We fly patrol and surveillance work with our own crews, and we pay for every repair ourselves. I need a bare folding quadcopter frame, wired for power, that we fit out with our own motors, flight electronics, battery and camera. We'll want 100 a year. Motors sit 820 mm apart across the diagonal and turn 13 to 15 inch propellers. Take-off mass is 6 kg, with bursts at twice hover thrust. The frame itself should weigh 855 g. With battery and propellers off but motors on, it has to drop into our cases, 430 x 420 x 360 mm inside. One person must be able to fold it with a single hand tool.

What it has to take: motors with four M3 holes on a 25 mm circle and an 8 mm centre bore; a flight controller on a 30.5 or 45 mm square of M3 holes, with a 5 V supply; a 28 mm GPS puck at least 20 mm above the body. Packs are 25.2 V at most, up to 2 kg and 160 to 180 mm long, held by 20 mm straps. Each motor draws 10 A in hover and 22 A in a burst. The battery side uses XT90 plugs, the motor side XT60. Cameras weigh up to 1.5 kg, bolt on with four M3 screws on circles of 25 to 50 mm, and need 200 mm of room down to the ground. The radio receiver rides inside the body and must keep its link.

Crews land at about 0.5 m/s, and sooner or later somebody sets the whole weight down on one end of the feet. The vans reach 60 °C in summer. A broken arm or leg has to be changeable in our own workshop with hand tools and a soldering iron.

---

## What the flight loads ask

A burst puts 2 x 6 x 9.81 / 4 = 29.4 N on each motor. The arm joint lies 250 mm inboard of the motor, so it carries 29.4 x 0.25 = 7.4 N m. That moment has to cross a joint that opens, and then a hub with a battery above and a camera below.

## Getting 820 mm into the case

| Choice | Option | Result |
|---|---|---|
| Arms | Fixed | about 660 mm square; misses the case |
| | Swing down | from a joint 264 mm up, the 289 mm arm ends 25 mm below the feet |
| | Swing level by 90° | 716 mm square; misses |
| | **Swing level by 132.5°** | 380 mm square; fits |
| Hub | One 1.5 mm plate | 7,400 / (56 x 1.5² / 6) = 350 MPa in an ear; breaks |
| | **Two plates, 48 mm apart** | 7.4 / 0.0495 = 150 N in each plate |
| Arm tube, 1 mm wall | 20 mm | bends 4.5 mm in a burst; saves about 4 g |
| | **25 mm** | bends 2.2 mm |
| Tube and plate | Carbon fibre | roughly five to nine times stiffer, but conducts |
| | **Phenolic laminate** | insulates and passes radio |
| Battery | In the bay | 2 kg is about 1 litre, 74 mm tall at 180 x 75; the bay has 48 mm |
| | **On the roof** | leaves the bay to the electronics and the underside to the camera |

Each arm pivots 20 mm beside its own centreline and folds clockwise along the hub. It can go right home only once the arm ahead is folded by 90°.

Phenolic is the choice with the largest price in performance. The receiver sits between the plates and the motor leads run inside the tubes. Carbon would screen the first and could go live if the second chafed. The frame is softer for it.

## A joint that opens but does not rattle

A nylon block stands between the plates under each ear. The arm's socket is a door, 47.4 mm tall, that closes flat on the block. Thrust presses the door's top edge against the block with about 7.4 / 0.023 = 320 N, and the hinge and an M4 lock screw hold the pull. At 0.8 N m that screw clamps with 0.8 / (0.2 x 0.004) = 1,000 N, enough when new, even if it took the whole pull. It sits 52.5 mm from the hinge and comes free in ten turns of a 2.5 mm key. It is then drawn out for the swing and parked in its insert again.

The hinge turns on an aluminium sleeve in reamed bores with 0.05 mm of play. Three disc springs press the socket down with 650 N. At a friction of 0.23 that gives 650 x 0.23 x (4.4 + 3.5) mm = 1.2 N m. A folded arm with a 150 g motor needs about 0.5 N m to stay put with the frame on its side.

The sleeve, and aluminium limiters round the other three M4 screws of each ear, carry the tightening force past the nylon.

## Arms and motor ends

The tube sees 29.4 x 218 mm = 6.4 N m at the socket's mouth, so 6,400 x 12.5 / 5,438 = 15 MPa. It is bonded and cross-bolted in the socket. The bolt lies level, so its holes are near the neutral axis. At the tip, one M3 screw closes a slit in the motor mount, and a key in a notch sets the motor's angle. The tubes rise 5° outward.

## Feet that can't yet take the knocks

Two 16 mm legs splay 15° to a track of 278 mm, each on a skid 281 mm long over its rubber caps. With 6 kg on one end, each 10 mm skid carries 29.4 N at its cap's rim, 117 mm from its tee: 3,440 x 5 / 290 = 59 MPa. Phenolic tube takes roughly 80 MPa, so the skid is likely to be the first piece to go.

## Battery, electronics and leads

The tray has two sliding stops, 156 to 196 mm apart, and is held by two side bars that also anchor the straps. It lifts off a 110 x 156 mm hatch over the flight controller. The controller sits on foam, on a plate carried by two beams of the centre body, away from the floor that the camera loads.

A distribution board feeds the arms and a 5 V, 2 A converter. The 16 AWG arm leads have slack in the bay, pass through block and hinge in a braided sleeve, and are tied to the socket so that no pull reaches the plug.

## Pieces and processes

At 100 frames a year, moulding the nylon pieces would need nine tools for runs of 100 to 400. Sintered nylon needs none. It allows walls near 1 mm, but every hollow must open somewhere to let the powder out.

| Pieces | Material | Process |
|---|---|---|
| Top and bottom plates, 1.5 mm | phenolic laminate | routed, drilled |
| Arm, leg and skid tubes | phenolic laminate | sawn; arm and leg also drilled and notched |
| Centre body, hinge blocks, sockets, motor mounts, leg brackets, tees, tray, side bars, GPS mount | PA12 | sintered; hinge bores reamed |
| Battery stops, nut bars | ABS | filament printed |
| Payload and controller plates, 2 mm | ABS sheet | routed |
| Controller pad | foam | laser-cut |
| Bushes, limiters, hinge sleeves | aluminium 6061-T6 | turned |
| Distribution board | FR4 | etched, soldered |
| Screws, nuts, inserts, disc springs, plugs, caps | steel, brass, nylon, TPE | bought |

## Assembly and repair

Bushes go into the bottom plate, then the centre body, board and controller plate. Corner by corner, a block follows, then its finished arm, whose sleeve drops in from above. The leads are soldered and the roof goes on, with all sixteen corner screws started before any is tightened. Landing gear, camera plate and tray come last.

A motor mount comes off with one screw, once its plug is unclipped and unsoldered, as the plug does not pass back through the mount. A landing gear comes off with four screws, and a tee with its skid with two. An arm is a bench job: tray and roof off, two leads unsoldered, sleeve out.

## Check against the brief

- **820 mm, 15 inch propellers:** met; neighbouring tips pass 580 − 381 = 199 mm apart.
- **Case:** met; 380 x 380 x 321 mm, with 55 mm above the motor faces.
- **855 g:** missed. My estimate is about 970 g. The sixteen M4 x 55 corner screws alone are over 100 g; at 60 mm they would stand 8 mm out below their bushes, not 3 mm, and add another 8 g. Even with no corner screws at all it would weigh about 870 g, so I have to ask: can you accept 970 g, and a little more for stronger feet, and take the difference off the battery or camera?
- **Burst thrust:** to be tested with a proof load on the first frame. The block's sills, where the door bears, are the doubtful spot; if they yield, their 2 mm must grow.
- **Folding with one tool:** met, but the four lock screws are loose in the hand during the swing. A lost one leaves its arm unlocked, so they still have to be made captive.
- **Camera:** room met, 226 mm below the plate's screw heads; slots take circles of 20 to 56 mm. The 1.5 kg load is to be tested.
- **Battery:** length met, and straps by 22 mm slots. The 2 kg load and tight straps are to be tested; tray and side bars have little margin against creep, which has to be worked out for 60 °C.
- **Current:** arm plugs within ratings, at 10 and 22 A of 30 and 60 A. The battery plug is too in hover, at 40 of 45 A. In a burst, 88 A and about 0.5 A for the 5 V converter stay just under its peak rating of 90 A, so the burst margin is thin. How long a burst may last on a hot day has to be worked out. Heating is to be tested.
- **Motor and controller patterns, XT90 and XT60 plugs, 5 V:** met; four M3 holes on 25 mm round an 8 mm bore, squares of 30.5 and 45 mm, and 2 A at 5 V.
- **GPS:** height met at 22.5 mm. A tall pack stands above the puck and hides part of the sky; reception is to be tested.
- **Radio link:** to be tested; the board's copper and the battery on the roof are large conductors near the receiver.
- **Weight on one end:** 59 of roughly 80 MPa in the skids; the nylon tees and leg brackets are to be tested.
- **0.5 m/s landing:** missed on paper. The landing brings 0.75 J. The skids store about 0.7 J at their limit, but only when bent by about 9 mm. In a level landing the tees strike after 2 mm, when the skids hold 0.7 x (2/9)², or less than 0.1 J, and the legs and their nylon ends take the rest. One-ended landings are likely to break the skids. They need stronger tubes, and larger caps so that the tees don't strike first; the tees, legs and brackets will then carry more, so the whole gear has to be sized for a one-ended landing and then drop-tested. The model below still stands on the old feet, and it can't be released until they are replaced.
- **60 °C:** to be tested; warm nylon relaxes in the tube clamps and under the lock screws, which must keep more than their share of the 320 N pull. A motor mount that slips on its tube needs a cross bolt like the socket's.
- **Workshop repair:** met, though the tubes are bonded: a skid is replaced with its tee, a leg with its bracket and an arm tube with its socket. What these spares cost you is still to be worked out.
- **100 a year:** met by processes without moulds.

One weakness has no target: the tube alone lets a motor rise 2.2 mm in a burst, and the hinge and hub add to that. The flight controller must be tuned for a soft frame.

design.py (build123d, millimetres) builds the pieces and their assembly, and ends with product, the parts list, where each made piece names the folder of its shop programs. Its other words: bodies: what moves as one, the first standing still; joins: how the copies of a body hold; joints: a tree, each at 0 in the pose drawn; after: joints that move first; holds_by: the pair that keeps a setting, or hand, or load; flexible: thin and springy; stops: copies that meet at the end of a range; cables: drawn only; order: each copy with the way it comes from, and how far; show: about six seconds of the product at work; comes_out: pulls right out; carries: the load of its use; yearly: how many are made in a year; spec: the ratings, loads, sizes and flows of such a product. Part 1 of 2:

FILE: design.py
"""Folding X quadcopter frame kit, 820 mm. The nose points to -y; motors, controllers and battery are the buyer's."""

import math

from build123d import *


# Fasteners; nuts are self-locking, and screws in inserts and bushes take a thread locker that spares plastics
M3_CLEAR, M4_CLEAR = 3.4, 4.3
M3_SEAT, M4_SEAT = 6.2, 9.2  # counterbores for a head and for a washer
M3_INSERT, M3_INSERT_LEN = 4, 4
M4_INSERT, M4_INSERT_LEN, LEG_INSERT_LEN = 5, 6, 6
M3_NUT_SLOT, M3_NUT_T = 5.7, 2.4
PRESS_NUT_HOLE = 4.2
M4_WASHER, WASHER_T, M3_WASHER_T = 9, 0.8, 0.5
LEAD_IN = 0.5
SKIN = 1.0  # wall of the hollow printed pieces
RIB = 1.2

# Hub
DECK = 240  # landing gear height: floor to the upper face of the bottom plate
GAP = 48
PLATE_T, SHEET_T = 1.5, 2  # the hub's two plates; the small ABS plates
PLATE = 200
UNDER, MID, ROOF, TOP = DECK - PLATE_T, DECK + GAP / 2, DECK + GAP, DECK + GAP + PLATE_T
ARMS = {"rear right": 45, "rear left": 135, "front left": 225, "front right": 315}
EAR_W, EAR_END, EAR_R, EAR_BLEND = 56, 166, 4, 25
WING_X, WING_Y, WING_R, NOTCH_Y, NOTCH_R = 109.5, 44, 6, 54.5, 5.5
HATCH_W, HATCH_L, HATCH_CORNER, HATCH_R = 110, 156, (24, 32), 16  # its cut corners brace the plate against twist
WALL_SCREW, WALL_PITCH = 88.5, 52
SPARE_PITCH = 87
WIRE_SLOT_W, WIRE_SLOT_L, WIRE_SLOT_Y = 8, 42, -68
BAY_WINDOW, BAY_WINDOW_R = 54, 8  # over the payload plate
LEG_WINDOW, VENT, VENT_Y = (22, 34), (38, 34), 42  # over the leg brackets and under the distribution board
BUSH_D, BUSH_LEN, BUSH_PRESS, BUSH_LEAD, BUSH_THREAD = 6, 6.2, 0.08, 0.3, 4  # knurled where it stands in the plate
BUSH_PILOT, BUSH_FLATS, BUSH_HEAD_T = 5.9, 8, 1
BUSH_STAND = BUSH_LEN - BUSH_HEAD_T - PLATE_T
LIMITER_D, LIMITER_WALL, LIMITER_HOLE = 5.3, 0.5, 5.2  # stands on a bush and takes its screw's 1 N m off the nylon
LIMITER_LEN = GAP - BUSH_STAND

# Centre body
BODY_HALF, BODY_WALL, STUB_W, STUB_GAP = 96, 0.9, 54, 1
SILL_H, PORT_W, PORT_R = 4, 46, 8  # wire ports toward the blocks
BOSS_D, BOSS_H, LEG_BOSS_H, SHELF_W = 7.2, 5, 7, 8
BULGE = [(96, 70, 24, 3), (100, 69.5, 22.8, 5), (104, 68, 20.6, 6), (107, 66, 18.4, 6), (108.6, 63.5, 16.6, 5.5), (109, 61, 15, 5)]  # reach, half width, half height, corner
BULGED = (0, 90, 270)  # the nose and both sides
FRAME_REACH, FRAME_KNEE = 103, 14  # inner edge of the ribs in the bulges
BEAM_CLEAR, BEAM_TOP, BEAM_W, GUIDE_X, GUIDE_D = 1.5, 9.5, 6, 55, 9  # the controller's two beams, and their eyes for the front arms' leads
DRAIN_D, DRAIN_X, DRAIN_Y = 3, 26, -103
REAR_VENT, REAR_VENTS = (30, 5), (26, 34, 42, 50)  # let the board's heat out

# Folding set; x runs out along the arm from the seam between block and socket
SEAM = 160
BLOCK_LEN, BLOCK_R, BLOCK_WALL = 36, 4, 1.4
PIVOT = (0, -20)
BLOCK_SCREWS = [(-5.5, 22), (-31.2, 22), (-31.2, -22)]
EYE_D, EYE_H, BLOCK_MOUTH, FACE_RIB = 8.6, 6, 43, 5
BLOCK_ROOF_NOTCH = 30
FACE_WINDOW, FACE_WINDOW_Y, FACE_WINDOW_R = (32, 38), 5, 8  # the loom slides through it, far from any edge that closes
PANEL_H, PANEL_DEPTH = 38, 2
LOCK_PANEL, BRACE_PANEL, BRACE_W, LOCK_PAD_R = (-27, -5), (-29, -13), 2, 14
HINGE_LUG_T, HINGE_PLAY, BARREL_R, LUG_SWEEP = 5.5, 0.3, 6, 8.8
HINGE_BORE, HINGE_HEAD, HINGE_FIT, HINGE_SLEEVE_BORE = 6, 8, 0.05, 4.2  # the sleeve runs in reamed bores
BARREL_RELIEF, BARREL_LAND = 9, 6
KNUCKLE = GAP / 2 - HINGE_LUG_T
# Disc springs in series press the barrel on the lower lug with 650 N: 1.2 N m of friction holds a folded arm
HINGE_DISC, HINGE_DISCS, HINGE_SQUEEZE = (12.5, 6.2, 0.7, 1), 3, 0.22  # outside, bore, thickness, free height
SHIM = (12, 6, 0.5)  # its thickness is picked at assembly, and takes up the scatter of the sintered pieces
CUP_R, CUP_PLAY = 7.4, 0.2  # keeps the springs together while the barrel goes into its fork
CUP_FLOOR = KNUCKLE - LEAD_IN - SHIM[2] - HINGE_DISCS * HINGE_DISC[3]
HINGE_DISC_H = HINGE_DISC[3] - HINGE_SQUEEZE
HINGE_HEAD_LEN = GAP / 2 - CUP_FLOOR - SHIM[2] - HINGE_DISCS * HINGE_DISC_H
FOLD, HALF_FOLD = 132.5, 90  # folded, the frame is 380 square and fits its 430 x 420 box
LOCK_Y, LOCK_R, LOCK_ROOT, LOCK_LEN, LOCK_SINK = 32.5, 5.5, 15, 10, 2
LOCK_D, LOCK_PITCH, LOCK_SCREW_LEN, LOCK_CLEAR = 4, 0.7, 14, 42  # the screw comes out for the swing, and is parked in its insert again
LOCK_INSERT_AT, LOCK_WAY = -2, 4.5
LOCK_SPRING_D, LOCK_WASHERS = 8, WASHER_T + 0.6  # its captive spring washer keeps the preload as the nylon settles
DOOR_T = EAR_END - SEAM
LOCK_SEAT = DOOR_T - LOCK_SINK
DOOR_SKIN, DOOR_RIM, DOOR_R = 1.2, 2.2, 3
WIRE_WAY, GUARD_D, TONGUE_W, TONGUE_T, TONGUE_END = 21, 6.7, 5, 2, -13
ROOT_D, ROOT_LEN, FLARE_D, FLARE_LEN = 33, 29, 38, 5
ROOT_RIB_W, ROOT_BLEND = 6, (12, 10.5)
ROOT_RIB = [(-2.5, 23.6, 23.3), (23, 18.5, 23.1), (28.3, 17.4, 17)]  # along the arm: height over and under its axis
CROSS_AT, CROSS_GRIP, CROSS_PAD = 19.5, 33, 10
ROOT_RELIEF = (7, 24.5)

# Arm
DIAGONAL, DIHEDRAL = 820, 5
TUBE_D, TUBE_WALL, TUBE_LEN, TUBE_START = 25, 1, 210, 2
SOCKET_PLAY, RELIEF_D = 0.2, 29.4
NOTCH_W, NOTCH_DEPTH, KEY_H = 4, 5, 1.5  # a key in the mount and in the leg bracket clocks the tube

# Motor mount; origin in the middle of the motor face
MOUNT_W, MOUNT_H, MOUNT_DROP, MOUNT_EDGE = 47, 35, 19, 1
MOUNT_BACK, MOUNT_KNEE, MOUNT_NOSE, NOSE_H = -38.5, -26, 23, 10
MOTOR_DECK_T, MOTOR_PAD_D, MOTOR_PAD_T, DECK_RIB_X, DECK_RIB_H = 1.6, 32, 3, 14, 10  # with room for washers under the motor's screws
FORK_T, FORK_W, FORK_GAP, FORK_SHOULDER, FORK_ROOT, FORK_TIP, FORK_R, FORK_HOLE = 4.5, 37, 11, 25, 25, 39, 3, (33.5, 12.5)
CLAMP_D, CLAMP_END, CLAMP_RIB_W = 31.8, -70.5, 6
LUG_BACK, STEP_W, SLIT, LUG_GROOVE = -49, 14.5, 2.5, (-35, -29)
SLIT_END, SLIT_PAD = -27.5, (8, 1.5, 13)  # the slit ends round, in a pad inside the web
CLAMP_SCREW, CLAMP_JAW, SPINE_W, SEAT_T = (-44, -17.3), 4, 2, 2  # the screw takes 0.3 N m
CLAMP_RELIEF = (-66.5, -50.5)  # ends behind the lug, clear of its pockets
WEB_RIM, WEB_DEPTH = 4, 2.2
TIE_WINDOW, TIE_AT = (8, 4), (-21, -12.5)
SIGNAL_WAY, SIGNAL_DROP = (9, 4), 8.2  # passes the 7.9 x 2.6 plug of a speed controller's signal lead
FINGER_W, BARB, BARB_LEN = 10, 0.5, 1  # two fingers snap over the arm plug's shoulder
MOTOR_PCD, MOTOR_BORE, SIDE_HOLE, SIDE_HOLE_D = 25, 8, (9.5, 15.5), 3  # 4 x M3 on 25, as on 41 mm outrunners
MOUNT_AT = (DIAGONAL / 2 - EAR_END + MOUNT_DROP * math.sin(math.radians(DIHEDRAL))) / math.cos(math.radians(DIHEDRAL))
TUBE_SEAT = TUBE_START + TUBE_LEN - MOUNT_AT

# Landing gear
SPLAY, LEG_X = 15, 77.5
LEG_D, SKID_D, GEAR_WALL, GEAR_PLAY = 16, 10, 1, 0.15
CAP_D, CAP_LEN, CAP_END, CAP_BORE, SKID_LEN = 19, 20, 3, 9.7, 275
FLANGE_X, FLANGE_L, FLANGE_T, FLANGE_R = (-13.5, 18.5), 56, 4, 4
FLANGE_HOLES = [(x, y) for x in (-9, 10.5) for y in (-22.5, 22.5)]
SLEEVE_D, SLEEVE_LEN, LEG_TOP, LEG_FOOT = 21, 28, 5, 6.5
WEDGE, WEDGE_WALL = [(1, 11, 54), (3.5, 11, 54), (22, 10, 17)], 1.5  # drop, width, length
PINCH_D, PINCH_W, PINCH_OUT = 7.5, 9, 12.5
PINCH_SLIT = 2  # only on the pinch screw's side: the closed back lets the screw squeeze the leg
TEE_H, TEE_SLEEVE_D, TEE_LEN, TEE_BOLT_AT, TEE_BOLT_GRIP = 32, 15, 44, 13, 18.5
TEE_RELIEF = (17.5, 24)  # the leg bears at the bolt and at the pinch screw
TEE_HUB_D, TEE_HUB_WALL, TEE_HUB_RISE = 18, 2, 1.7  # the hub swells upward only, so that the caps alone touch the floor
LEG_RUN = (UNDER - CAP_D / 2) / math.cos(math.radians(SPLAY))
LEG_LEN = round(LEG_RUN - LEG_TOP - LEG_FOOT, 1)

# Battery holder
TRAY_W, TRAY_L, TRAY_T, TRAY_EAR_R, TRAY_BLEND = 116, 184, 3, 7.5, 4
TRAY_RIB_DROP, TRAY_PLAY, TRAY_SEAT = 3, 0.3, 2  # its ears sit over the heads of six roof screws
RAIL_H, RAIL_W, RAIL_PLAY, RAIL_R = 5.5, 7.5, 0.3, 2.5
CROSS_RIB_L, CROSS_RIB_Y, LADDER_W, RUNG_Y = 77, 20, 35, 51
STOP_W, STOP_H, STOP_T, STOP_Y, STOP_SCREW, STOP_SLOT = 51, 28.5, 4, 78, (21.7, 48), (9, 3)
STOP_TRAVEL, STOP_SINK, STOP_SCREW_D = 20, 3.1, 3
NUT_BAR_W, NUT_BAR_T, NUT_BAR_FLOOR = 9, 3.6, 1.6
BAR_X, BAR_L, BAR_W, BAR_H, BAR_BOSS, BAR_SINK = 64.5, 108, 10, 13, 11, 3
TAB_L, TAB_Y, TAB_REACH, TAB_T = 35, 24.5, 5.5, 2
PEG_D, PEG_Y, STRAP_SLOT, STRAP_Z = 4, 49, (22, 2.5), 6.5  # for 20 mm straps
STRAP_PAD, STRAP_PAD_Y, STRAP_PAD_Z = (3, 8, 8), 15, 4  # the walls are thick where the straps' pull turns toward the screw

# GPS mount
GPS_X, GPS_D, GPS_T, GPS_H, GPS_POST, GPS_POST_T = 106, 32, 2, 22.5, 12, 9
GPS_PITCH, GPS_FOOT_D, GPS_FOOT_H, GPS_FOOT_T = 28, 7.5, 7, 5
GPS_WALL = 1.6

# Payload plate, under the floor on its own four screws
PAYLOAD_Y, PAYLOAD_PITCH, PAYLOAD_SIZE, CORNER_R = -16, 62, 70, 3
PAYLOAD_DROP, SPACER_D, STAR_FROM, STAR_TO, STAR_W, STAR_BORE, STAR_SLOTS = 8, 6, 10, 28, 3.2, 7, 8

# Flight controller, low in the middle of the bay with 29 mm free above its pad
CONTROLLER_PITCHES, CONTROLLER_WINDOW, CONTROLLER_EAR = (30.5, 45), 23, 8
CONTROLLER_SCREW_X, CONTROLLER_LIFT, PAD_SIZE, PAD_T = 31, 12, 38, 3
CONTROLLER_Z = DECK + CONTROLLER_LIFT

# Distribution board, behind the controller; places on it count from its middle
BOARD, BOARD_Y, BOARD_SCREW, BOARD_LIFT, BOARD_T, BOARD_HOLE = (56, 52), 55, (24, 22), 4, 1.2, 3.2
BOARD_Z = DECK + BOARD_LIFT
BATTERY_PADS = [(-7, 1), (7, 1)]  # plus, minus
QUARTERS = [(1, 1), (-1, 1), (-1, -1), (1, -1)]  # in the order of the arms
ARM_PADS, ARM_PAD_PITCH = (23, 8.5), 6
AUX_AT, AUX_PITCH, AUX_H, AUX_WIRE = (15, 14), 2.5, 7, 1.5  # JST XH outlet for the flight controller, and its 24 AWG lead
AUX_PLUG, AUX_PLUG_PITCH = (5.8, 6.85, 4.5), 2  # JST PH

# Plugs and leads
XT90, XT90_PITCH, XT90_FLANGE, XT90_SCREWS, XT90_SUNK = (21.6, 10.6, 21), 11, (40, 14, 3), 32, 16  # XT90E-M
XT60, XT60_PITCH, XT60_NOSE, XT60_WINDOW = (15.6, 8.1, 8), 7.2, (13.4, 6.1, 7.8), (12.5, 5.5)
SOLDER_CUP, SOLDER_CUP_LEN, PLUG_BOSS_LEN = 4.4, 5, 6
TIE_W, TIE_T, TIE_HEAD = 2.5, 1, (5, 3.6, 4.7)
TIE_ON_TONGUE = TONGUE_END + TONGUE_T + TIE_W / 2
BATTERY_WIRE, ARM_WIRE, LOOM_D = 5.2, 3, 7  # 10 and 16 AWG, silicone; braided sleeve
LOOM_Z = (TONGUE_T + LOOM_D) / 2
LOOP_R = 12  # slack in the bay; a folding arm draws 46 of it

ON_BASE = (Align.CENTER, Align.CENTER, Align.MIN)
HANGING = (Align.CENTER, Align.CENTER, Align.MAX)
FLIP = Rot(180, 0, 0)


def turned(point, degrees):
    x, y, a = *point, math.radians(degrees)
    return x * math.cos(a) - y * math.sin(a), x * math.sin(a) + y * math.cos(a)


def square(pitch, y=0):
    return [(i * pitch / 2, y + j * pitch / 2) for i in (-1, 1) for j in (-1, 1)]


def span(x0, x1, y0, y1, mode=Mode.ADD):
    """A rectangle between these limits, in the open sketch."""
    with Locations(((x0 + x1) / 2, (y0 + y1) / 2)):
        Rectangle(abs(x1 - x0), abs(y1 - y0), mode=mode)


def corners(sketch, points):
    return [sketch.vertices().sort_by_distance((*p, 0))[0] for p in points]


def mirrored(x, y):
    return [(i * x, j * y) for i in (-1, 1) for j in (-1, 1)]


CORNER_HOLES = [turned((SEAM + x, y), a) for a in ARMS.values() for x, y in (PIVOT, *BLOCK_SCREWS)]
END_HOLES = [(x, y) for y in (-WALL_SCREW, WALL_SCREW) for x in (-WALL_PITCH, 0, WALL_PITCH)]
SIDE_HOLES = [(y, x) for x, y in END_HOLES]
FLOOR_HOLES = END_HOLES + [(x, y) for x, y in SIDE_HOLES if y]
LEG_HOLES = [(side * (LEG_X + x), y) for side in (-1, 1) for x, y in FLANGE_HOLES]
BEAM_Y = FLANGE_HOLES[1][1]
PAYLOAD_HOLES = square(PAYLOAD_PITCH, PAYLOAD_Y)
CONTROLLER_HOLES = mirrored(CONTROLLER_SCREW_X, BEAM_Y)
BOARD_HOLES = [(x, BOARD_Y + y) for x, y in mirrored(*BOARD_SCREW)]
PLUG_HOLES = [(side * XT90_SCREWS / 2, 0) for side in (-1, 1)]
GPS_HOLES = [(GPS_X, side * GPS_PITCH / 2) for side in (-1, 1)]
BAR_HOLES = [(side * BAR_X, 0) for side in (-1, 1)]
EAR_CORNERS = [turned((EAR_END, side * EAR_W / 2), a) for a in ARMS.values() for side in (-1, 1)]
EAR_OFFSET = EAR_W / math.sqrt(2)
ARM_AXIS = Plane((DOOR_T, 0, 0), x_dir=(0, 1, 0), z_dir=(math.cos(math.radians(DIHEDRAL)), 0, math.sin(math.radians(DIHEDRAL))))
ARM_SECTION = Plane(ARM_AXIS.origin, x_dir=(0, 1, 0), z_dir=-ARM_AXIS.y_dir)
REAR_WALL = Plane((0, BODY_HALF, GAP / 2), x_dir=(1, 0, 0), z_dir=(0, 1, 0))
LEG_AXIS = Plane((0, 0, 0), x_dir=(0, 1, 0), z_dir=(math.sin(math.radians(SPLAY)), 0, -math.cos(math.radians(SPLAY))))


def ears(width, reach):
    with PolarLocations(reach / 2, len(ARMS), start_angle=45):
        Rectangle(reach, width)


def holes(points, d):
    with Locations(*points):
        Circle(d / 2, mode=Mode.SUBTRACT)


def hatch():
    x, y = HATCH_W / 2, HATCH_L / 2
    with BuildSketch() as opening:
        half = [(x - HATCH_CORNER[0], -y), (x, HATCH_CORNER[1] - y), (x, y - HATCH_CORNER[1]), (x - HATCH_CORNER[0], y)]
        Polygon(*half, *[(-x, -y) for x, y in half], align=None)
        fillet(opening.vertices(), HATCH_R)
    return opening.sketch


def make_top_plate():
    with BuildPart() as plate:
        with BuildSketch() as plan:
            notch = (NOTCH_Y + EAR_OFFSET, NOTCH_Y)
            Rectangle(2 * notch[0], PLATE)
            ears(EAR_W, EAR_END)
            half = [(notch[0], -NOTCH_Y), (WING_X, -WING_Y), (WING_X, WING_Y), notch]
            Polygon(*half, *[(-x, -y) for x, y in half], align=None)
            fillet(corners(plan, EAR_CORNERS), EAR_R)
            fillet(corners(plan, mirrored(PLATE / 2 - EAR_OFFSET, PLATE / 2)), EAR_BLEND)
            fillet(corners(plan, mirrored(*notch)), NOTCH_R)
            fillet(corners(plan, mirrored(WING_X, WING_Y)), WING_R)
            add(hatch(), mode=Mode.SUBTRACT)
            holes(CORNER_HOLES + mirrored(BAR_X, PEG_Y), M4_CLEAR)
            holes(END_HOLES + SIDE_HOLES + mirrored(GPS_X, GPS_PITCH / 2), M3_CLEAR)
            holes(BAR_HOLES, PRESS_NUT_HOLE)
        extrude(amount=PLATE_T)
    return plate.part


def make_bottom_plate():
    with BuildPart() as plate:
        with BuildSketch() as plan:
            Rectangle(PLATE, PLATE)
            ears(EAR_W, EAR_END)
            fillet(corners(plan, EAR_CORNERS), EAR_R)
            fillet(corners(plan, mirrored(PLATE / 2 - EAR_OFFSET, PLATE / 2) + mirrored(PLATE / 2, PLATE / 2 - EAR_OFFSET)), EAR_BLEND)
            with Locations((0, PAYLOAD_Y)):
                RectangleRounded(BAY_WINDOW, BAY_WINDOW, BAY_WINDOW_R, mode=Mode.SUBTRACT)
            with Locations((-LEG_X, 0), (LEG_X, 0)):
                RectangleRounded(*LEG_WINDOW, BAY_WINDOW_R, mode=Mode.SUBTRACT)
            with Locations((0, VENT_Y)):
                RectangleRounded(*VENT, BAY_WINDOW_R, mode=Mode.SUBTRACT)
            with Locations((0, WIRE_SLOT_Y)):
                RectangleRounded(WIRE_SLOT_L, WIRE_SLOT_W, CORNER_R, mode=Mode.SUBTRACT)
            holes(FLOOR_HOLES + LEG_HOLES + BOARD_HOLES + square(SPARE_PITCH), M3_CLEAR)
            holes(PAYLOAD_HOLES, PRESS_NUT_HOLE)
            holes(CORNER_HOLES, BUSH_D)
        extrude(amount=PLATE_T)
    return plate.part


def make_plate_bush():
    # Carries a corner screw's thread and locates the block; a spanner holds its thin head under the bottom plate
    with BuildPart() as bush:
        with BuildSketch():
            RegularPolygon(BUSH_FLATS / 2, 6, major_radius=False)
        extrude(amount=BUSH_HEAD_T)
        Cylinder((BUSH_D + BUSH_PRESS) / 2, BUSH_HEAD_T + PLATE_T, align=ON_BASE)
        Cylinder(BUSH_PILOT / 2, BUSH_LEN, align=ON_BASE)
        chamfer(bush.edges().group_by(Axis.Z)[-1], BUSH_LEAD / 2)
        Hole(BUSH_THREAD / 2)
    return bush.part


def bulges(wall):
    """The rounded swell of the front and side walls; with a wall, the room inside it."""
    sections = []
    for k, (reach, half_w, half_h, r) in enumerate(BULGE):
        lean = k / (len(BULGE) - 1)
        plane = Plane((0, -reach + wall * max(lean, 0.5) + 2 * wall * (k == 0), GAP / 2), x_dir=(1, 0, 0), z_dir=(0, -1, 0))
        with BuildSketch(plane) as section:
            RectangleRounded(2 * (half_w - wall), 2 * (half_h - wall * (1 - lean / 2)), r - wall / 2)
        sections.append(section.sketch.face())
    swell = Solid.make_loft([s.outer_wire() for s in sections])
    return [swell.rotate(Axis.Z, angle) for angle in BULGED]


def body_plan(wall):
    with BuildSketch() as plan:
        Rectangle(2 * (BODY_HALF - wall), 2 * (BODY_HALF - wall))
        with PolarLocations(SEAM - BLOCK_LEN - STUB_GAP - wall, len(ARMS), start_angle=45):
            Rectangle(GAP, 2 * STUB_W, align=(Align.MIN, Align.CENTER), mode=Mode.SUBTRACT)
        ears(STUB_W - 2 * wall, SEAM - BLOCK_LEN - STUB_GAP - wall)
    return plan.sketch


def wall_bosses(points):
    """Bosses for the M3 inserts, each on a neck that runs into the nearest wall."""
    with BuildSketch() as plan:
        for x, y in points:
            outward = math.degrees(math.atan2(y * (abs(y) > abs(x)), x * (abs(x) > abs(y))))
            with Locations(Pos(x, y) * Rot(0, 0, outward)):
                Circle(BOSS_D / 2)
                Rectangle(BODY_HALF - WALL_SCREW - BODY_WALL / 2, BOSS_D / 2, align=(Align.MIN, Align.CENTER))
    return plan.sketch


def bay():
    """The room inside the centre body, less the ribs that stand in it."""
    inner, beyond = LEG_X + FLANGE_HOLES[0][0], BULGE[-1][0]
    with BuildPart() as room:
        extrude(body_plan(BODY_WALL), amount=GAP)
        add(bulges(BODY_WALL))
        # In a bulge, a frame joins each pair of bosses to the skin
        frames = [(angle, along) for angle in BULGED for along in (-WALL_PITCH, 0, WALL_PITCH) if along or not angle]
        with BuildSketch(*[Plane(Rot(0, 0, angle - 90) * Plane.XZ.offset(along).location) for angle, along in frames]):
            Polygon((WALL_SCREW, 0), (beyond, 0), (beyond, GAP), (WALL_SCREW, GAP), (WALL_SCREW, GAP - BOSS_H),
                    (FRAME_REACH, GAP - FRAME_KNEE), (FRAME_REACH, FRAME_KNEE), (WALL_SCREW, BOSS_H), align=None)
        extrude(amount=SKIN / 2, both=True, mode=Mode.SUBTRACT)
        # Gussets lead the legs' moment up to a shelf, and that to the roof screws. Between them two beams, clear of the floor, carry the controller
        with BuildSketch(Plane.XZ.offset(-BEAM_Y), Plane.XZ.offset(BEAM_Y)):
            Polygon((0, BEAM_CLEAR), (inner, BEAM_CLEAR), (inner, 0), (beyond, 0), (beyond, GAP), (BODY_HALF - SHELF_W, GAP), (inner, BEAM_TOP), (0, BEAM_TOP), align=None)
            with Locations((GUIDE_X, BEAM_TOP + GUIDE_D / 2)):
                Circle(GUIDE_D / 2 + 1.5)
                Circle(GUIDE_D / 2, mode=Mode.SUBTRACT)
            mirror(about=Plane.YZ)
        extrude(amount=SKIN / 2, both=True, mode=Mode.SUBTRACT)
        with Locations(*mirrored(BODY_HALF, BEAM_Y)):
            Box(2 * (BODY_HALF - WALL_SCREW), BOSS_D / 2, BOSS_H, align=ON_BASE, mode=Mode.SUBTRACT)
        with Locations((0, -BEAM_Y, BEAM_TOP - LEAD_IN / 2), (0, BEAM_Y, BEAM_TOP - LEAD_IN / 2)):
            Box(2 * inner, BEAM_W, SKIN, align=HANGING, mode=Mode.SUBTRACT)
        with BuildSketch(Plane.XY.offset(GAP)):
            span(BODY_HALF - SHELF_W, beyond, -WALL_PITCH, WALL_PITCH)
            mirror(about=Plane.YZ)
        extrude(amount=-RIB, mode=Mode.SUBTRACT)
        # Four ribs lead the pull on the battery plug to the middle bosses of the rear wall
        with BuildSketch(REAR_WALL):
            for x, z in mirrored(XT90_SCREWS / 2, (GAP - BOSS_H) / 2):
                SlotCenterPoint((x / 2, z / 2), (x, 0), SKIN)
            with Locations(*PLUG_HOLES):
                Circle(BOSS_D / 2)
        extrude(amount=-PLUG_BOSS_LEN, mode=Mode.SUBTRACT)
    return room.part


def make_centre_body():
    with BuildPart() as body:
        extrude(body_plan(0), amount=GAP)
        add(bulges(0))
        add(bay(), mode=Mode.SUBTRACT)
        with BuildSketch(*[Plane(Rot(0, 0, a) * Plane.YZ.offset(SEAM - BLOCK_LEN).location) for a in ARMS.values()]):
            with Locations((0, GAP / 2)):
                RectangleRounded(PORT_W, GAP - 2 * SILL_H, PORT_R)
        extrude(amount=-2 * (BODY_WALL + STUB_GAP), mode=Mode.SUBTRACT)
        extrude(wall_bosses(FLOOR_HOLES), amount=BOSS_H, dir=(0, 0, 1))
        extrude(Plane.XY.offset(GAP) * wall_bosses(END_HOLES + SIDE_HOLES), amount=BOSS_H, dir=(0, 0, -1))
        with Locations(*LEG_HOLES):
            Cylinder(BOSS_D / 2, BEAM_TOP, align=ON_BASE)
            Cylinder(M3_INSERT / 2, LEG_BOSS_H, align=ON_BASE, mode=Mode.SUBTRACT)
        with Locations(*[(x, y, CONTROLLER_LIFT) for x, y in CONTROLLER_HOLES]):
            Cylinder(BOSS_D / 2, BOSS_H + SKIN, align=HANGING)
            Cylinder(M3_INSERT / 2, BOSS_H, align=HANGING, mode=Mode.SUBTRACT)
        with Locations(*FLOOR_HOLES, *[(x, y, GAP - BOSS_H) for x, y in END_HOLES + SIDE_HOLES]):
            Cylinder(M3_INSERT / 2, BOSS_H, align=ON_BASE, mode=Mode.SUBTRACT)
        with Locations((-DRAIN_X, DRAIN_Y), (DRAIN_X, DRAIN_Y)):
            Cylinder(DRAIN_D / 2, GAP / 4, align=ON_BASE, mode=Mode.SUBTRACT)
        with BuildSketch(REAR_WALL):
            Rectangle(XT90[0] + LEAD_IN, XT90[1] + LEAD_IN)
            with Locations(*PLUG_HOLES):
                Circle(M3_INSERT / 2)
            with Locations(*[(side * x, 0) for side in (-1, 1) for x in REAR_VENTS]):
                SlotOverall(*REAR_VENT, rotation=90)
        extrude(amount=-PLUG_BOSS_LEN, mode=Mode.SUBTRACT)
    return body.part


def lock_lug(root, length):
    """Runs along x from the seam, where its edge is broken."""
    with BuildPart() as lug:
        with BuildSketch(Plane.YZ):
            with Locations((LOCK_Y, 0)):
                Circle(LOCK_R)
            side = [(EAR_W / 2 - root, LOCK_ROOT / 2), (EAR_W / 2, LOCK_ROOT / 2), (EAR_W / 2 + 2, LOCK_R), (LOCK_Y, LOCK_R)]
            Polygon(*[(y, -z) for y, z in side], *side[::-1], align=None)
        extrude(amount=length)
        chamfer(lug.faces().sort_by_distance((0, LOCK_Y, 0))[0].edges(), LEAD_IN)
    return lug.part


def make_hinge_block():
    half, recess = EAR_W / 2, EAR_W / 2 + PIVOT[1]
    inside = half - PANEL_DEPTH - SKIN
    with BuildPart() as block:
        with BuildSketch() as plan:
            span(-BLOCK_LEN, 0, -half, half)
            span(0, BARREL_R, -half, PIVOT[1])
            with Locations(PIVOT):
                Circle(BARREL_R)
            fillet(corners(plan, [(-BLOCK_LEN, -half), (-BLOCK_LEN, half), (BARREL_R, -half)]), BLOCK_R)
        extrude(amount=GAP / 2, both=True)
        # Hollow, open below and to the bay; an eye at each end holds a limiter
        with BuildSketch():
            span(-BLOCK_LEN, -BLOCK_WALL, -BLOCK_MOUTH / 2, BLOCK_MOUTH / 2)
            span(BLOCK_SCREWS[1][0], -BLOCK_WALL, -inside, inside)
            span(-recess - SKIN, 0, -half, PIVOT[1], Mode.SUBTRACT)
            holes([PIVOT], 2 * (CUP_R + HINGE_PLAY + RIB))
        extrude(amount=GAP / 2, both=True, mode=Mode.SUBTRACT)
        with BuildSketch(Plane.XY.offset(-GAP / 2), Plane.XY.offset(PANEL_H / 2 + SKIN)):
            span(BLOCK_SCREWS[1][0] + EYE_D / 2, BLOCK_SCREWS[0][0] - EYE_D / 2, 0, half - BLOCK_WALL)
            span(BLOCK_SCREWS[1][0] + EYE_D / 2, BRACE_PANEL[1], BLOCK_WALL - half, PIVOT[1])
        extrude(amount=(GAP - PANEL_H) / 2 - SKIN, mode=Mode.SUBTRACT)
        with BuildSketch() as pillars:
            span(BLOCK_WALL - BLOCK_LEN, BRACE_PANEL[0] - SKIN, BLOCK_WALL - half, 0)
            span(BLOCK_WALL - BLOCK_LEN, LOCK_PANEL[0] - SKIN, 0, half - BLOCK_WALL)
            span(BRACE_PANEL[1] + SKIN, -recess - SKIN, BLOCK_WALL - half, PIVOT[1])
            fillet(pillars.vertices().group_by(Axis.X)[0], BLOCK_R - BLOCK_WALL)
        extrude(amount=GAP / 2 - EYE_H, both=True, mode=Mode.SUBTRACT)
        with BuildSketch(Plane.XY.offset(-GAP / 2), Plane.XY.offset(GAP / 2 - EYE_H)):
            with Locations(*BLOCK_SCREWS):
                Circle(EYE_D / 2)
        extrude(amount=EYE_H)
        with BuildSketch(Plane.XY.offset(-GAP / 2), Plane.XY.offset(GAP / 2 - SILL_H / 2)):
            span(-FACE_RIB, 0, PIVOT[1], inside)  # the door's edge bears here under thrust
        extrude(amount=SILL_H / 2)
        with BuildSketch(Plane.XY.offset(GAP / 2)):  # a roof leads the door's push to all four screws
            span(BLOCK_SCREWS[1][0], 0, BLOCK_WALL - half, half - BLOCK_WALL)
            holes([(BLOCK_SCREWS[1][0], 0)], BLOCK_ROOF_NOTCH)
        extrude(amount=-SKIN)
        # Recess for the socket's barrel
        with BuildSketch():
            span(-CUP_R - HINGE_PLAY, BARREL_R, -half, PIVOT[1])
            with Locations(PIVOT):
                Circle(CUP_R + HINGE_PLAY)
        extrude(amount=KNUCKLE, both=True, mode=Mode.SUBTRACT)
        with BuildSketch(Plane.XZ.offset(half)):
            span(*BRACE_PANEL, -PANEL_H / 2, PANEL_H / 2)
            slope = math.degrees(math.atan2(PANEL_H, BRACE_PANEL[1] - BRACE_PANEL[0] - BRACE_W))
            with Locations((sum(BRACE_PANEL) / 2, 0)):
                for way in (-1, 1):
                    Rectangle(GAP, BRACE_W, rotation=way * slope, mode=Mode.SUBTRACT)
        extrude(amount=-PANEL_DEPTH, mode=Mode.SUBTRACT)
        with BuildSketch(Plane.XZ.offset(-half)):
            span(*LOCK_PANEL, -PANEL_H / 2, PANEL_H / 2)
            Circle(LOCK_PAD_R, mode=Mode.SUBTRACT)
        extrude(amount=PANEL_DEPTH, mode=Mode.SUBTRACT)
        add(lock_lug(PANEL_DEPTH, -LOCK_LEN))
        with BuildSketch(Plane.YZ):
            with Locations((FACE_WINDOW_Y, 0)):
                RectangleRounded(*FACE_WINDOW, FACE_WINDOW_R)
        extrude(amount=-BLOCK_WALL, mode=Mode.SUBTRACT)
        # The lock's insert goes in from behind, and is drawn against a shoulder
        with Locations(Plane.YZ * Pos(LOCK_Y, 0)):
            Cylinder(LOCK_WAY / 2, LOCK_LEN, align=HANGING, mode=Mode.SUBTRACT)
            Cone(LOCK_WAY / 2, LOCK_WAY / 2 + LEAD_IN, LEAD_IN, align=HANGING, mode=Mode.SUBTRACT)
            with Locations((0, 0, LOCK_INSERT_AT)):
                Cylinder(M4_INSERT / 2, LOCK_LEN + LOCK_INSERT_AT, align=HANGING, mode=Mode.SUBTRACT)
        for places, bore in ((BLOCK_SCREWS, LIMITER_HOLE), ([PIVOT], HINGE_HEAD)):
            with Locations(*[(x, y, GAP / 2) for x, y in places]):
                CounterSinkHole(bore / 2, bore / 2 + BUSH_LEAD, GAP - HINGE_LUG_T if bore == HINGE_HEAD else GAP, 90)
        for places, depth in ((BLOCK_SCREWS, BUSH_STAND + HINGE_PLAY), ([PIVOT], HINGE_LUG_T)):
            with Locations(*[Pos(x, y, -GAP / 2) * FLIP for x, y in places]):
                CounterSinkHole(HINGE_BORE / 2, HINGE_BORE / 2 + BUSH_LEAD, depth, 90)
    return block.part


def make_limiter():
    return tube(LIMITER_D, LIMITER_WALL, LIMITER_LEN)


def root_ribs(stations, inset=0):
    """The ribs over and under the collar, blended into it; with an inset, the room inside them."""
    edge, (out, up) = ROOT_RIB_W / 2 - inset / 2, (size - inset for size in ROOT_BLEND)
    sections = []
    for along, top, low in stations:
        with BuildLine(ARM_AXIS.offset(along)) as section:
            for side, height in ((1, top - inset), (-1, inset - low)):
                sag = (abs(height) - up) / 12
                SagittaArc((side * out, side * up), (side * edge, height), sag)
                Line((side * edge, height), (-side * edge, height))
                SagittaArc((-side * edge, height), (-side * out, side * up), sag)
                Line((-side * out, side * up), (-side * out, -side * up))
        sections.append(section.wire())
    return Solid.make_loft(sections, ruled=True)


def make_arm_socket():
    half, height = EAR_W / 2, GAP / 2 - HINGE_PLAY
    edge, rim = PIVOT[1] + LUG_SWEEP, KNUCKLE - LEAD_IN
    bore, pin, pivot = (TUBE_D + SOCKET_PLAY) / 2, HINGE_BORE / 2, Axis((*PIVOT, 0), (0, 0, 1))
    with BuildPart() as socket:
        add(root_ribs(ROOT_RIB))
        with BuildSketch():
            span(0, DOOR_T, PIVOT[1], half - DOOR_R)
        extrude(amount=rim, both=True)
        with BuildSketch() as leaf:
            span(0, DOOR_T, edge, half)
            fillet(corners(leaf, [(DOOR_T, half)]), DOOR_R)
        extrude(amount=height, both=True)
        add(lock_lug(DOOR_R, DOOR_T))
        with BuildSketch(Plane.XZ.offset(-PIVOT[1])):  # the barrel stands on the lower lug
            Polygon((0, -KNUCKLE), (BARREL_R - LEAD_IN, -KNUCKLE), (BARREL_R, -rim), (BARREL_R, CUP_FLOOR - 3), (CUP_R, CUP_FLOOR - 1),
                    (CUP_R, rim - BUSH_LEAD), (CUP_R - BUSH_LEAD, rim), (0, rim), align=None)
        revolve(axis=pivot)
        with BuildSketch(ARM_SECTION):
            Polygon((0, -2), (FLARE_D / 2, -2), (FLARE_D / 2, 2), (ROOT_D / 2 + 1, 3), (ROOT_D / 2 + 1, FLARE_LEN + 2), (ROOT_D / 2, FLARE_LEN + 3),
                    (ROOT_D / 2, ROOT_LEN - LEAD_IN), (ROOT_D / 2 - LEAD_IN, ROOT_LEN), (0, ROOT_LEN), align=None)
        revolve(axis=Axis(ARM_AXIS.origin, ARM_AXIS.z_dir))
        # The door is solid by the barrel and a ribbed shell beyond, open at the back, and the ribs are hollow toward the bore
        with BuildSketch(Plane.YZ):
            span(0, half - DOOR_R, -height + DOOR_RIM, height - DOOR_RIM)
            Circle(ROOT_D / 2, mode=Mode.SUBTRACT)
            span(0, half, -LOCK_ROOT / 2, LOCK_ROOT / 2, Mode.SUBTRACT)
            Rectangle(DOOR_RIM, GAP, mode=Mode.SUBTRACT)
            Circle(RELIEF_D / 2)
            span(-half, edge + DOOR_RIM, -height, height, Mode.SUBTRACT)
        extrude(amount=DOOR_T - DOOR_SKIN, mode=Mode.SUBTRACT)
        with BuildSketch(ARM_AXIS.offset(TUBE_START - DOOR_SKIN)):
            Circle(RELIEF_D / 2)
            span(-half, edge + DOOR_RIM, -height, height, Mode.SUBTRACT)
        extrude(amount=-DOOR_T, mode=Mode.SUBTRACT)
        (start, top, _), (knee, knee_top, knee_low) = ROOT_RIB[:2]
        hollow = (ROOT_RELIEF[0], knee - LEAD_IN)
        add(root_ribs([(along, top + (knee_top - top) * (along - start) / (knee - start), knee_low) for along in hollow], DOOR_SKIN), mode=Mode.SUBTRACT)
        with Locations(Plane.YZ):
            Cylinder(WIRE_WAY / 2, 2 * (DOOR_T + FLARE_LEN), mode=Mode.SUBTRACT)
            with Locations((LOCK_Y, 0, DOOR_T)):
                CounterBoreHole(LOCK_WAY / 2, M4_SEAT / 2, LOCK_SINK, DOOR_T)
        # The tube is bonded to a land at each end of the collar, and to the bolt's two pads
        with Locations(ARM_AXIS.offset(ROOT_RELIEF[0])):
            Cylinder(RELIEF_D / 2, ROOT_RELIEF[1] - ROOT_RELIEF[0], align=ON_BASE, mode=Mode.SUBTRACT)
        with Locations(ARM_AXIS.offset(CROSS_AT)):
            Cylinder(CROSS_PAD / 2, CROSS_GRIP, rotation=(0, 90, 0))
        with BuildSketch(ARM_SECTION):
            Polygon((0, TUBE_START), (bore, TUBE_START), (bore, ROOT_LEN - LEAD_IN), (bore + LEAD_IN, ROOT_LEN), (bore + LEAD_IN, ROOT_LEN + 3), (0, ROOT_LEN + 3), align=None)
        revolve(axis=Axis(ARM_AXIS.origin, ARM_AXIS.z_dir), mode=Mode.SUBTRACT)
        add(bolt_guard())
        with Locations(ARM_AXIS.offset(CROSS_AT)):
            Cylinder(M4_CLEAR / 2, CROSS_GRIP, rotation=(0, 90, 0), mode=Mode.SUBTRACT)
        with BuildSketch(Plane.XZ.offset(-PIVOT[1])):
            cup, foot, head = (HINGE_DISC[0] + CUP_PLAY) / 2, BARREL_LAND - KNUCKLE, CUP_FLOOR - BARREL_LAND
            Polygon((0, -KNUCKLE), (pin, -KNUCKLE), (pin, foot), (BARREL_RELIEF / 2, foot + 2), (BARREL_RELIEF / 2, head - 2), (pin, head),
                    (pin, CUP_FLOOR), (cup, CUP_FLOOR), (cup, rim), (0, rim), align=None)
        revolve(axis=pivot, mode=Mode.SUBTRACT)
    return socket.part


def bolt_guard():
    """Reaches into the arm tube: a sleeve round the cross bolt keeps the leads off it and the tube from being crushed, and a tongue takes the loom's tie."""
    with BuildPart() as guard:
        with Locations(ARM_AXIS.offset(CROSS_AT)):
            Cylinder(GUARD_D / 2, TUBE_D, rotation=(0, 90, 0))
            Cylinder(TUBE_D / 2 - TUBE_WALL - SOCKET_PLAY, 2 * GUARD_D, mode=Mode.INTERSECT)
        with BuildSketch(ARM_SECTION):
            span(-TONGUE_W / 2, TONGUE_W / 2, TONGUE_END, CROSS_AT)
            span(-TONGUE_W, TONGUE_W, TONGUE_END, TONGUE_END + TONGUE_T)
            span(-RELIEF_D / 2, RELIEF_D / 2 + LEAD_IN, -TUBE_START, TUBE_START - LEAD_IN)
        extrude(amount=TONGUE_T / 2, both=True)
    return guard.part


def make_hinge_sleeve():
    # The socket turns on it. The hinge screw draws it down on its bush, and its head presses the disc springs
    with BuildPart() as sleeve:
        Cylinder((HINGE_BORE - HINGE_FIT) / 2, LIMITER_LEN, align=ON_BASE)
        with Locations((0, 0, LIMITER_LEN)):
            Cylinder((HINGE_HEAD - HINGE_FIT) / 2, HINGE_HEAD_LEN, align=HANGING)
        chamfer(sleeve.edges().group_by(Axis.Z)[0], BUSH_LEAD)
        Hole(HINGE_SLEEVE_BORE / 2)
    return sleeve.part


def tube(d, wall, length, hole=None, at=0):
    # One with a cross hole also has the notch for a key at its far end
    with BuildPart() as piece:
        with BuildSketch():
            Circle(d / 2)
            Circle(d / 2 - wall, mode=Mode.SUBTRACT)
        extrude(amount=length)
        if hole:
            with Locations((0, 0, at)):
                Cylinder(hole / 2, 2 * d, rotation=(0, 90, 0), mode=Mode.SUBTRACT)
            with BuildSketch(Plane.YZ):
                with Locations((0, length)):
                    SlotOverall(2 * NOTCH_DEPTH, NOTCH_W, rotation=90)
            extrude(amount=d, mode=Mode.SUBTRACT)
    return piece.part


def key(seat, d):
    """Stands in a bore's wall on the +x side of the seat's plane, and fills the tube's notch."""
    with BuildPart() as piece:
        with BuildSketch(Plane(seat.origin + seat.x_dir * (d / 2 - KEY_H), x_dir=seat.z_dir, z_dir=seat.x_dir)):
            SlotOverall(2 * (NOTCH_DEPTH - LEAD_IN), NOTCH_W - SOCKET_PLAY)
            span(-NOTCH_DEPTH, -LEAD_IN, -NOTCH_W, NOTCH_W, Mode.SUBTRACT)
        extrude(amount=KEY_H + LEAD_IN)
    return piece.part


def make_arm_tube():
    return tube(TUBE_D, TUBE_WALL, TUBE_LEN, M4_CLEAR, CROSS_AT - TUBE_START)


def make_leg_tube():
    return tube(LEG_D, GEAR_WALL, LEG_LEN, M3_CLEAR, TEE_BOLT_AT - LEG_FOOT)


def make_skid_tube():
    return tube(SKID_D, GEAR_WALL, SKID_LEN)

def make_motor_mount():
    half, bore = MOUNT_W / 2, (TUBE_D + SOCKET_PLAY) / 2
    inside, face = half - WEB_DEPTH - SKIN, TUBE_SEAT + SEAT_T
    axis = Plane((0, 0, -MOUNT_DROP), x_dir=(0, 1, 0), z_dir=(1, 0, 0))
    wedge = [(MOUNT_BACK, 0), (MOUNT_BACK, -MOUNT_H), (MOUNT_KNEE, -MOUNT_H), (MOUNT_NOSE, -NOSE_H), (MOUNT_NOSE, 0)]
    with BuildPart() as mount:
        with BuildSketch(Plane.XZ):
            Polygon(*wedge, align=None)
        extrude(amount=half, both=True)
        # Collar with its rib, the step beside it and the clamp's lug
        with BuildSketch(axis.offset(MOUNT_BACK)):
            span(0, STEP_W, 0, MOUNT_DROP)
            span(-half, -CLAMP_RIB_W / 2, MOUNT_DROP - MOUNT_H, MOUNT_DROP)
            span(-CLAMP_RIB_W / 2, 0, 0, MOUNT_DROP)
        extrude(amount=LUG_BACK - MOUNT_BACK)
        chamfer([mount.edges().filter_by(Axis.Z).sort_by_distance((*corner, -MOUNT_DROP))[0] for corner in ((LUG_BACK, -half), (MOUNT_BACK, half))], MOUNT_EDGE)
        with BuildSketch(axis.offset(MOUNT_BACK)):
            Circle(CLAMP_D / 2)
            span(-CLAMP_RIB_W / 2, CLAMP_RIB_W / 2, 0, MOUNT_DROP)
        extrude(amount=CLAMP_END - MOUNT_BACK)
        # The wedge is open below and in front, for the motor's screws and its speed controller
        with BuildSketch(Plane.XY.offset(-MOTOR_DECK_T)):
            span(MOUNT_KNEE, MOUNT_NOSE, -inside, inside)
        extrude(amount=-MOUNT_H, mode=Mode.SUBTRACT)
        Cylinder(MOTOR_PAD_D / 2, MOTOR_PAD_T, align=HANGING)
        with Locations((-DECK_RIB_X, 0), (DECK_RIB_X, 0)):
            Box(RIB, 2 * inside, DECK_RIB_H, align=HANGING)
        with BuildSketch() as fork:
            neck = FORK_SHOULDER + half - FORK_W / 2
            side = [(MOUNT_NOSE - RIB, -half), (FORK_SHOULDER, -half), (neck, -FORK_W / 2), (FORK_TIP, -FORK_W / 2), (FORK_TIP, -FORK_GAP / 2), (FORK_ROOT, -FORK_GAP / 2)]
            Polygon(*side, *[(x, -y) for x, y in side[::-1]], align=None)
            fillet(fork.vertices().group_by(Axis.X)[-1], FORK_R)
            fillet(corners(fork, [(x, way * y) for x, y in (side[1], side[2], side[5]) for way in (-1, 1)]), FORK_R / 2)
        extrude(amount=-FORK_T)
        with BuildSketch(Plane.XZ.offset(half), Plane.XZ.offset(-half + WEB_DEPTH)) as web:
            fall = (MOUNT_H - NOSE_H) / (MOUNT_NOSE - MOUNT_KNEE)
            tip = MOUNT_NOSE - WEB_RIM
            low = -NOSE_H - fall * WEB_RIM + WEB_RIM
            Polygon((tip, -WEB_RIM), (MOUNT_KNEE, -WEB_RIM), (MOUNT_KNEE, low - fall * (tip - MOUNT_KNEE)), (tip, low), align=None)
            fillet(web.vertices(), 1.5)
        extrude(amount=-WEB_DEPTH, mode=Mode.SUBTRACT)
        with BuildSketch(Plane.XZ.offset(half)) as groove:
            span(*LUG_GROOVE, WEB_RIM - MOUNT_H, -WEB_RIM)
            fillet(groove.vertices(), 1.5)
        extrude(amount=-WEB_DEPTH, mode=Mode.SUBTRACT)
        with BuildSketch(Plane.XZ):
            with Locations(TIE_AT):
                Rectangle(*TIE_WINDOW)
        extrude(amount=half, both=True, mode=Mode.SUBTRACT)
        # Pockets round the tube's seat; the upper one on the clamp's side holds the nut
        behind_groove, behind_web = LUG_GROOVE[0] - SKIN, MOUNT_KNEE - RIB
        for side, back, start, width in ((1, MOUNT_BACK, MOUNT_KNEE, inside), (1, MOUNT_BACK, behind_web, half - RIB), (1, LUG_BACK, MOUNT_KNEE, STEP_W - RIB),
                                         (-1, LUG_BACK, MOUNT_KNEE, inside), (-1, LUG_BACK, behind_groove, half - RIB)):
            with BuildSketch(axis.offset(start)):
                span(side * SPINE_W / 2, side * width, 0, MOUNT_DROP - MOTOR_DECK_T)
                if width > STEP_W:
                    span(side * CLAMP_RIB_W, side * width, MOUNT_DROP - MOUNT_H + RIB, 0)
                Circle(bore + MOTOR_DECK_T, mode=Mode.SUBTRACT)
                if side < 0:
                    span(0, -half, -CLAMP_JAW, CLAMP_JAW + M3_NUT_T, Mode.SUBTRACT)
                    span(CLAMP_SCREW[1] - M3_NUT_SLOT / 2, CLAMP_SCREW[1] + M3_NUT_SLOT / 2, CLAMP_JAW, 2 * CLAMP_JAW)
            extrude(amount=back + RIB - start, mode=Mode.SUBTRACT)
        with BuildSketch(Plane.XY.offset(-MOUNT_DROP)):
            Polygon((CLAMP_END, 0), (CLAMP_END, bore + LEAD_IN), (CLAMP_END + LEAD_IN, bore), (CLAMP_RELIEF[0], bore), (CLAMP_RELIEF[0] + 1, RELIEF_D / 2),
                    (CLAMP_RELIEF[1] - 2, RELIEF_D / 2), (CLAMP_RELIEF[1], bore), (TUBE_SEAT, bore), (TUBE_SEAT, 0), align=None)
        revolve(axis=Axis(axis.origin, axis.z_dir), mode=Mode.SUBTRACT)
        with BuildSketch(axis.offset(MOUNT_KNEE)):
            span(-inside, inside, MOUNT_DROP - MOUNT_H + RIB, MOUNT_DROP - MOTOR_DECK_T)
        extrude(amount=face - MOUNT_KNEE, mode=Mode.SUBTRACT)
        with BuildSketch():  # two ribs run from the seat to the webs, and stiffen the deck in roll
            for side in (-1, 1):
                SlotCenterPoint(((face - DECK_RIB_X) / 2, side * inside / 2), (face, 0), RIB)
        extrude(amount=-DECK_RIB_H)
        # The XT60 socket stands with its back on the seat, between two guides and two fingers
        with BuildSketch(axis.offset(face)):
            RectangleRounded(*XT60_WINDOW, 2)
            with Locations((0, -SIGNAL_DROP)):
                RectangleRounded(*SIGNAL_WAY, 1)
        extrude(amount=-SEAT_T, mode=Mode.SUBTRACT)
        wide, high, shoulder = (XT60[0] + SOCKET_PLAY) / 2, (XT60[1] + SOCKET_PLAY) / 2, face + XT60[2] + SOCKET_PLAY / 2
        with BuildSketch(axis.offset(face)):
            span(wide, wide + RIB, -high, high)
            mirror(about=Plane.YZ)
            span(-half, 0, -SLIT / 2, SLIT / 2, Mode.SUBTRACT)
        extrude(amount=XT60[2] - 2)
        with BuildSketch(Plane((0, 0, -MOUNT_DROP), x_dir=(1, 0, 0), z_dir=(0, -1, 0))):
            catch = XT60[1] / 2 - BARB
            Polygon((face, high), (shoulder, high), (shoulder, catch), (shoulder + BARB_LEN / 4, catch), (shoulder + BARB_LEN, high),
                    (shoulder + BARB_LEN, high + SKIN), (face, high + SKIN), align=None)
            mirror(about=Plane.XZ)
        extrude(amount=FINGER_W / 2, both=True)
        add(key(Plane(axis.offset(TUBE_SEAT).origin, x_dir=axis.x_dir, z_dir=-axis.z_dir), TUBE_D))
        with Locations((SLIT_END + SLIT_PAD[0] / 4, -inside, CLAMP_JAW - MOUNT_DROP)):  # the nut slides in over the pad
            Box(*SLIT_PAD, align=(Align.CENTER, Align.MIN, Align.MAX))
        with BuildSketch(Plane.XZ.offset(TUBE_D / 5)):
            with Locations(((CLAMP_END - SLIT + SLIT_END) / 2, -MOUNT_DROP)):
                SlotOverall(SLIT_END - CLAMP_END + SLIT, SLIT)
        extrude(amount=half, mode=Mode.SUBTRACT)
        with Locations(Pos(*CLAMP_SCREW, -MOUNT_H) * FLIP):
            CounterBoreHole(M3_CLEAR / 2, M3_SEAT / 2, MOUNT_H - MOUNT_DROP - CLAMP_JAW, MOUNT_H - MOUNT_DROP + CLAMP_JAW + 1)
        with BuildSketch():
            Circle(MOTOR_BORE / 2)
            with PolarLocations(MOTOR_PCD / 2, 4, start_angle=45):
                Circle(M3_CLEAR / 2)
            with Locations(*[(x, side * y) for x, y in (SIDE_HOLE, FORK_HOLE) for side in (-1, 1)]):
                Circle(SIDE_HOLE_D / 2)
        extrude(amount=-FORK_T, mode=Mode.SUBTRACT)
    return mount.part


def bracket_webs(wall):
    """Two webs lead the leg's moment from the sleeve out between the screws; with a wall, the room inside them."""
    sections = []
    for drop, width, length in WEDGE:
        with BuildSketch(Plane((drop * math.tan(math.radians(SPLAY)), 0, wall - drop))) as section:
            RectangleRounded(width - 2 * wall, length - 2 * wall, width / 3 - wall)
        sections.append(section.sketch.face().outer_wire())
    return Solid.make_loft(sections, ruled=True)


def make_leg_bracket():
    """Origin where the leg's axis meets the bottom plate; the leg leans toward +x, and is bonded in."""
    with BuildPart() as bracket:
        with BuildSketch() as flange:
            span(*FLANGE_X, -FLANGE_L / 2, FLANGE_L / 2)
            fillet(flange.vertices(), FLANGE_R)
        extrude(amount=-FLANGE_T)
        add(bracket_webs(0))
        add(bracket_webs(WEDGE_WALL), mode=Mode.SUBTRACT)  # hollow toward the plate
        with Locations(LEG_AXIS.offset(-FLANGE_T)):
            Cylinder(SLEEVE_D / 2, SLEEVE_LEN + FLANGE_T, align=ON_BASE)
        split(bisect_by=Plane.XY, keep=Keep.BOTTOM)
        with Locations(LEG_AXIS.offset(LEG_TOP)):
            Cylinder((LEG_D + GEAR_PLAY) / 2, SLEEVE_LEN, align=ON_BASE, mode=Mode.SUBTRACT)
            Cylinder(LEG_D / 2 - 2 * GEAR_WALL, 4 * LEG_TOP, mode=Mode.SUBTRACT)
        add(key(Plane(LEG_AXIS.offset(LEG_TOP).origin, x_dir=-LEG_AXIS.y_dir, z_dir=LEG_AXIS.z_dir), LEG_D))
        with Locations(LEG_AXIS.offset(SLEEVE_LEN)):
            Cone((LEG_D + GEAR_PLAY) / 2, (LEG_D + GEAR_PLAY) / 2 + LEAD_IN, LEAD_IN, align=HANGING, mode=Mode.SUBTRACT)
        with Locations(*FLANGE_HOLES):
            Cylinder(M3_CLEAR / 2, FLANGE_T, align=HANGING, mode=Mode.SUBTRACT)
    return bracket.part


def make_skid_tee():
    """Origin on the skid's axis, which runs along y; the leg stands along z."""
    pinch = (0, -PINCH_OUT, TEE_H - PINCH_D / 2)
    with BuildPart() as tee:
        with BuildSketch():
            half = [(0, TEE_LEN / 2), (TEE_SLEEVE_D / 2 - LEAD_IN, TEE_LEN / 2), (TEE_SLEEVE_D / 2, TEE_LEN / 2 - LEAD_IN)]
            Polygon(*half, *[(x, -y) for x, y in half[::-1]], align=None)
        revolve(axis=Axis.Y)
        with BuildSketch(Plane.XY.offset(TEE_HUB_RISE)):
            half = [(0, SLEEVE_D / 2 + 4), (SKID_D / 2, SLEEVE_D / 2 + 4), (TEE_HUB_D / 2, SLEEVE_D / 2 - 2)]
            Polygon(*half, *[(x, -y) for x, y in half[::-1]], align=None)
        revolve(axis=Axis((0, 0, TEE_HUB_RISE), (0, 1, 0)))
        with BuildSketch(Plane.XZ):
            Polygon((0, 0), (TEE_HUB_D / 2 - 1, 0), (SLEEVE_D / 2, LEG_FOOT), (SLEEVE_D / 2, TEE_H), (0, TEE_H), align=None)
        revolve(axis=Axis.Z)
        with Locations(pinch):
            Cylinder(PINCH_D / 2, PINCH_W, rotation=(0, 90, 0))
            Box(PINCH_W, PINCH_OUT, PINCH_D, align=(Align.CENTER, Align.MIN, Align.CENTER))
        with Locations((0, 0, LEG_FOOT)):
            Cylinder((LEG_D + GEAR_PLAY) / 2, TEE_H, align=ON_BASE, mode=Mode.SUBTRACT)
        with Locations((0, 0, TEE_RELIEF[0])):
            Cylinder(SLEEVE_D / 2 - RIB, TEE_RELIEF[1] - TEE_RELIEF[0], align=ON_BASE, mode=Mode.SUBTRACT)
        with Locations((0, 0, TEE_H)):
            Cone((LEG_D + GEAR_PLAY) / 2, (LEG_D + GEAR_PLAY) / 2 + LEAD_IN, LEAD_IN, align=HANGING, mode=Mode.SUBTRACT)
        Cylinder((SKID_D + GEAR_PLAY) / 2, TEE_LEN, rotation=(90, 0, 0), mode=Mode.SUBTRACT)
        with BuildSketch(Plane.XZ):  # the hub is hollow between the skid's two seats, up to the floor that the leg stands on
            with Locations((0, TEE_HUB_RISE)):
                Circle(TEE_HUB_D / 2 - TEE_HUB_WALL)
            span(-SLEEVE_D, SLEEVE_D, LEG_FOOT - TEE_HUB_WALL, TEE_H, Mode.SUBTRACT)
        extrude(amount=(SLEEVE_D - TEE_HUB_WALL) / 2, both=True, mode=Mode.SUBTRACT)
        Box(PINCH_SLIT, TEE_LEN / 2, TEE_H, align=(Align.CENTER, Align.MAX, Align.MIN), mode=Mode.SUBTRACT)
        with Locations(pinch, (0, 0, TEE_BOLT_AT)):
            Cylinder(M3_CLEAR / 2, 2 * SLEEVE_D, rotation=(0, 90, 0), mode=Mode.SUBTRACT)
        # Either side takes the head or the nut, so that one tee serves both legs
        for at, grip in ((pinch, PINCH_W), ((0, 0, TEE_BOLT_AT), TEE_BOLT_GRIP)):
            with BuildSketch(Plane.YZ.offset(grip / 2), Plane.YZ.offset(-grip / 2 - PINCH_W)):
                with Locations(at[1:]):
                    RegularPolygon(M3_NUT_SLOT / 2, 6, major_radius=False, rotation=90)
            extrude(amount=PINCH_W, mode=Mode.SUBTRACT)
    return tee.part


def ladders(inset):
    """The two frames that the battery lies on and the stops slide along."""
    with BuildSketch() as plan:
        with Locations((0, CROSS_RIB_Y)):
            RectangleRounded(CROSS_RIB_L - 2 * inset, RAIL_W - 2 * inset, RAIL_R - inset)
        span(-LADDER_W / 2 + inset, LADDER_W / 2 - inset, CROSS_RIB_Y, RUNG_Y + RAIL_W / 2 - inset)
        fillet(corners(plan, [(side * LADDER_W / 2, CROSS_RIB_Y + RAIL_W / 2) for side in (-1, 1)]), RAIL_R + inset)
        with Locations((0, (CROSS_RIB_Y + RUNG_Y) / 2)):
            RectangleRounded(LADDER_W - 2 * (RAIL_W - inset), RUNG_Y - CROSS_RIB_Y - RAIL_W + 2 * inset, RAIL_R + inset, mode=Mode.SUBTRACT)
        mirror(about=Plane.XZ)
    return plan.sketch


def make_battery_tray():
    slots, ear = mirrored(STOP_SCREW[0], STOP_SCREW[1] + STOP_TRAVEL / 2), TRAY_W / 2 - TRAY_EAR_R
    with BuildSketch() as plan:
        Rectangle(TRAY_W, 2 * WALL_SCREW)
        Rectangle(2 * ear, TRAY_L)
        with Locations(*[(math.copysign(ear, x) if x else 0, y) for x, y in END_HOLES]):
            Circle(TRAY_EAR_R)
        fillet([v for v in plan.vertices() if abs(abs(v.Y) - TRAY_L / 2) < 1e-6], TRAY_BLEND)
    with BuildPart() as tray:
        extrude(plan.sketch, amount=TRAY_T)
        extrude(ladders(0), amount=TRAY_T + RAIL_H, dir=(0, 0, 1))
        # It is a ribbed shell, open below; its deep middle ribs drop into the hatch
        with BuildSketch():
            RectangleRounded(TRAY_W - 2 * SKIN, TRAY_L - 4 * SKIN, TRAY_EAR_R)
            holes(END_HOLES, M3_SEAT + 2 * RIB)
            with Locations(*slots):
                SlotCenterToCenter(STOP_TRAVEL, NUT_BAR_W - 1.5, rotation=90, mode=Mode.SUBTRACT)
            with Locations((0, -RUNG_Y), (0, RUNG_Y)):
                Rectangle(TRAY_W, SKIN, mode=Mode.SUBTRACT)
            with Locations((-STOP_SCREW[0], 0), (STOP_SCREW[0], 0)):
                Rectangle(SKIN, TRAY_L, mode=Mode.SUBTRACT)
        extrude(amount=TRAY_T - SKIN, mode=Mode.SUBTRACT)
        with BuildSketch(Plane.XY.offset(TRAY_T - SKIN)):
            add(ladders(SKIN))
        extrude(amount=RAIL_H, mode=Mode.SUBTRACT)
        with Locations(*[(0, side * (CROSS_RIB_Y - (RAIL_W - RIB) / 2), TRAY_T - SKIN) for side in (-1, 1)]):
            Box(HATCH_W - 2 * TRAY_PLAY, RIB, TRAY_T - SKIN + TRAY_RIB_DROP, align=HANGING)
            Box(TRAY_W - SKIN, RIB, TRAY_T - SKIN, align=HANGING)
        with Locations((-STOP_SCREW[0], 0), (STOP_SCREW[0], 0)):
            Box(SKIN, 2 * (STOP_SCREW[1] - NUT_BAR_W), TRAY_RIB_DROP, align=HANGING)
        with BuildSketch():
            with Locations(*slots):
                SlotOverall(STOP_TRAVEL + STOP_SCREW_D, M3_CLEAR, rotation=90)  # the screws stop at the ends
        extrude(amount=TRAY_T, mode=Mode.SUBTRACT)
        with Locations(*[Pos(x, y) * FLIP for x, y in END_HOLES]):
            CounterBoreHole(M3_CLEAR / 2, M3_SEAT / 2, TRAY_SEAT, TRAY_T)
    return tray.part
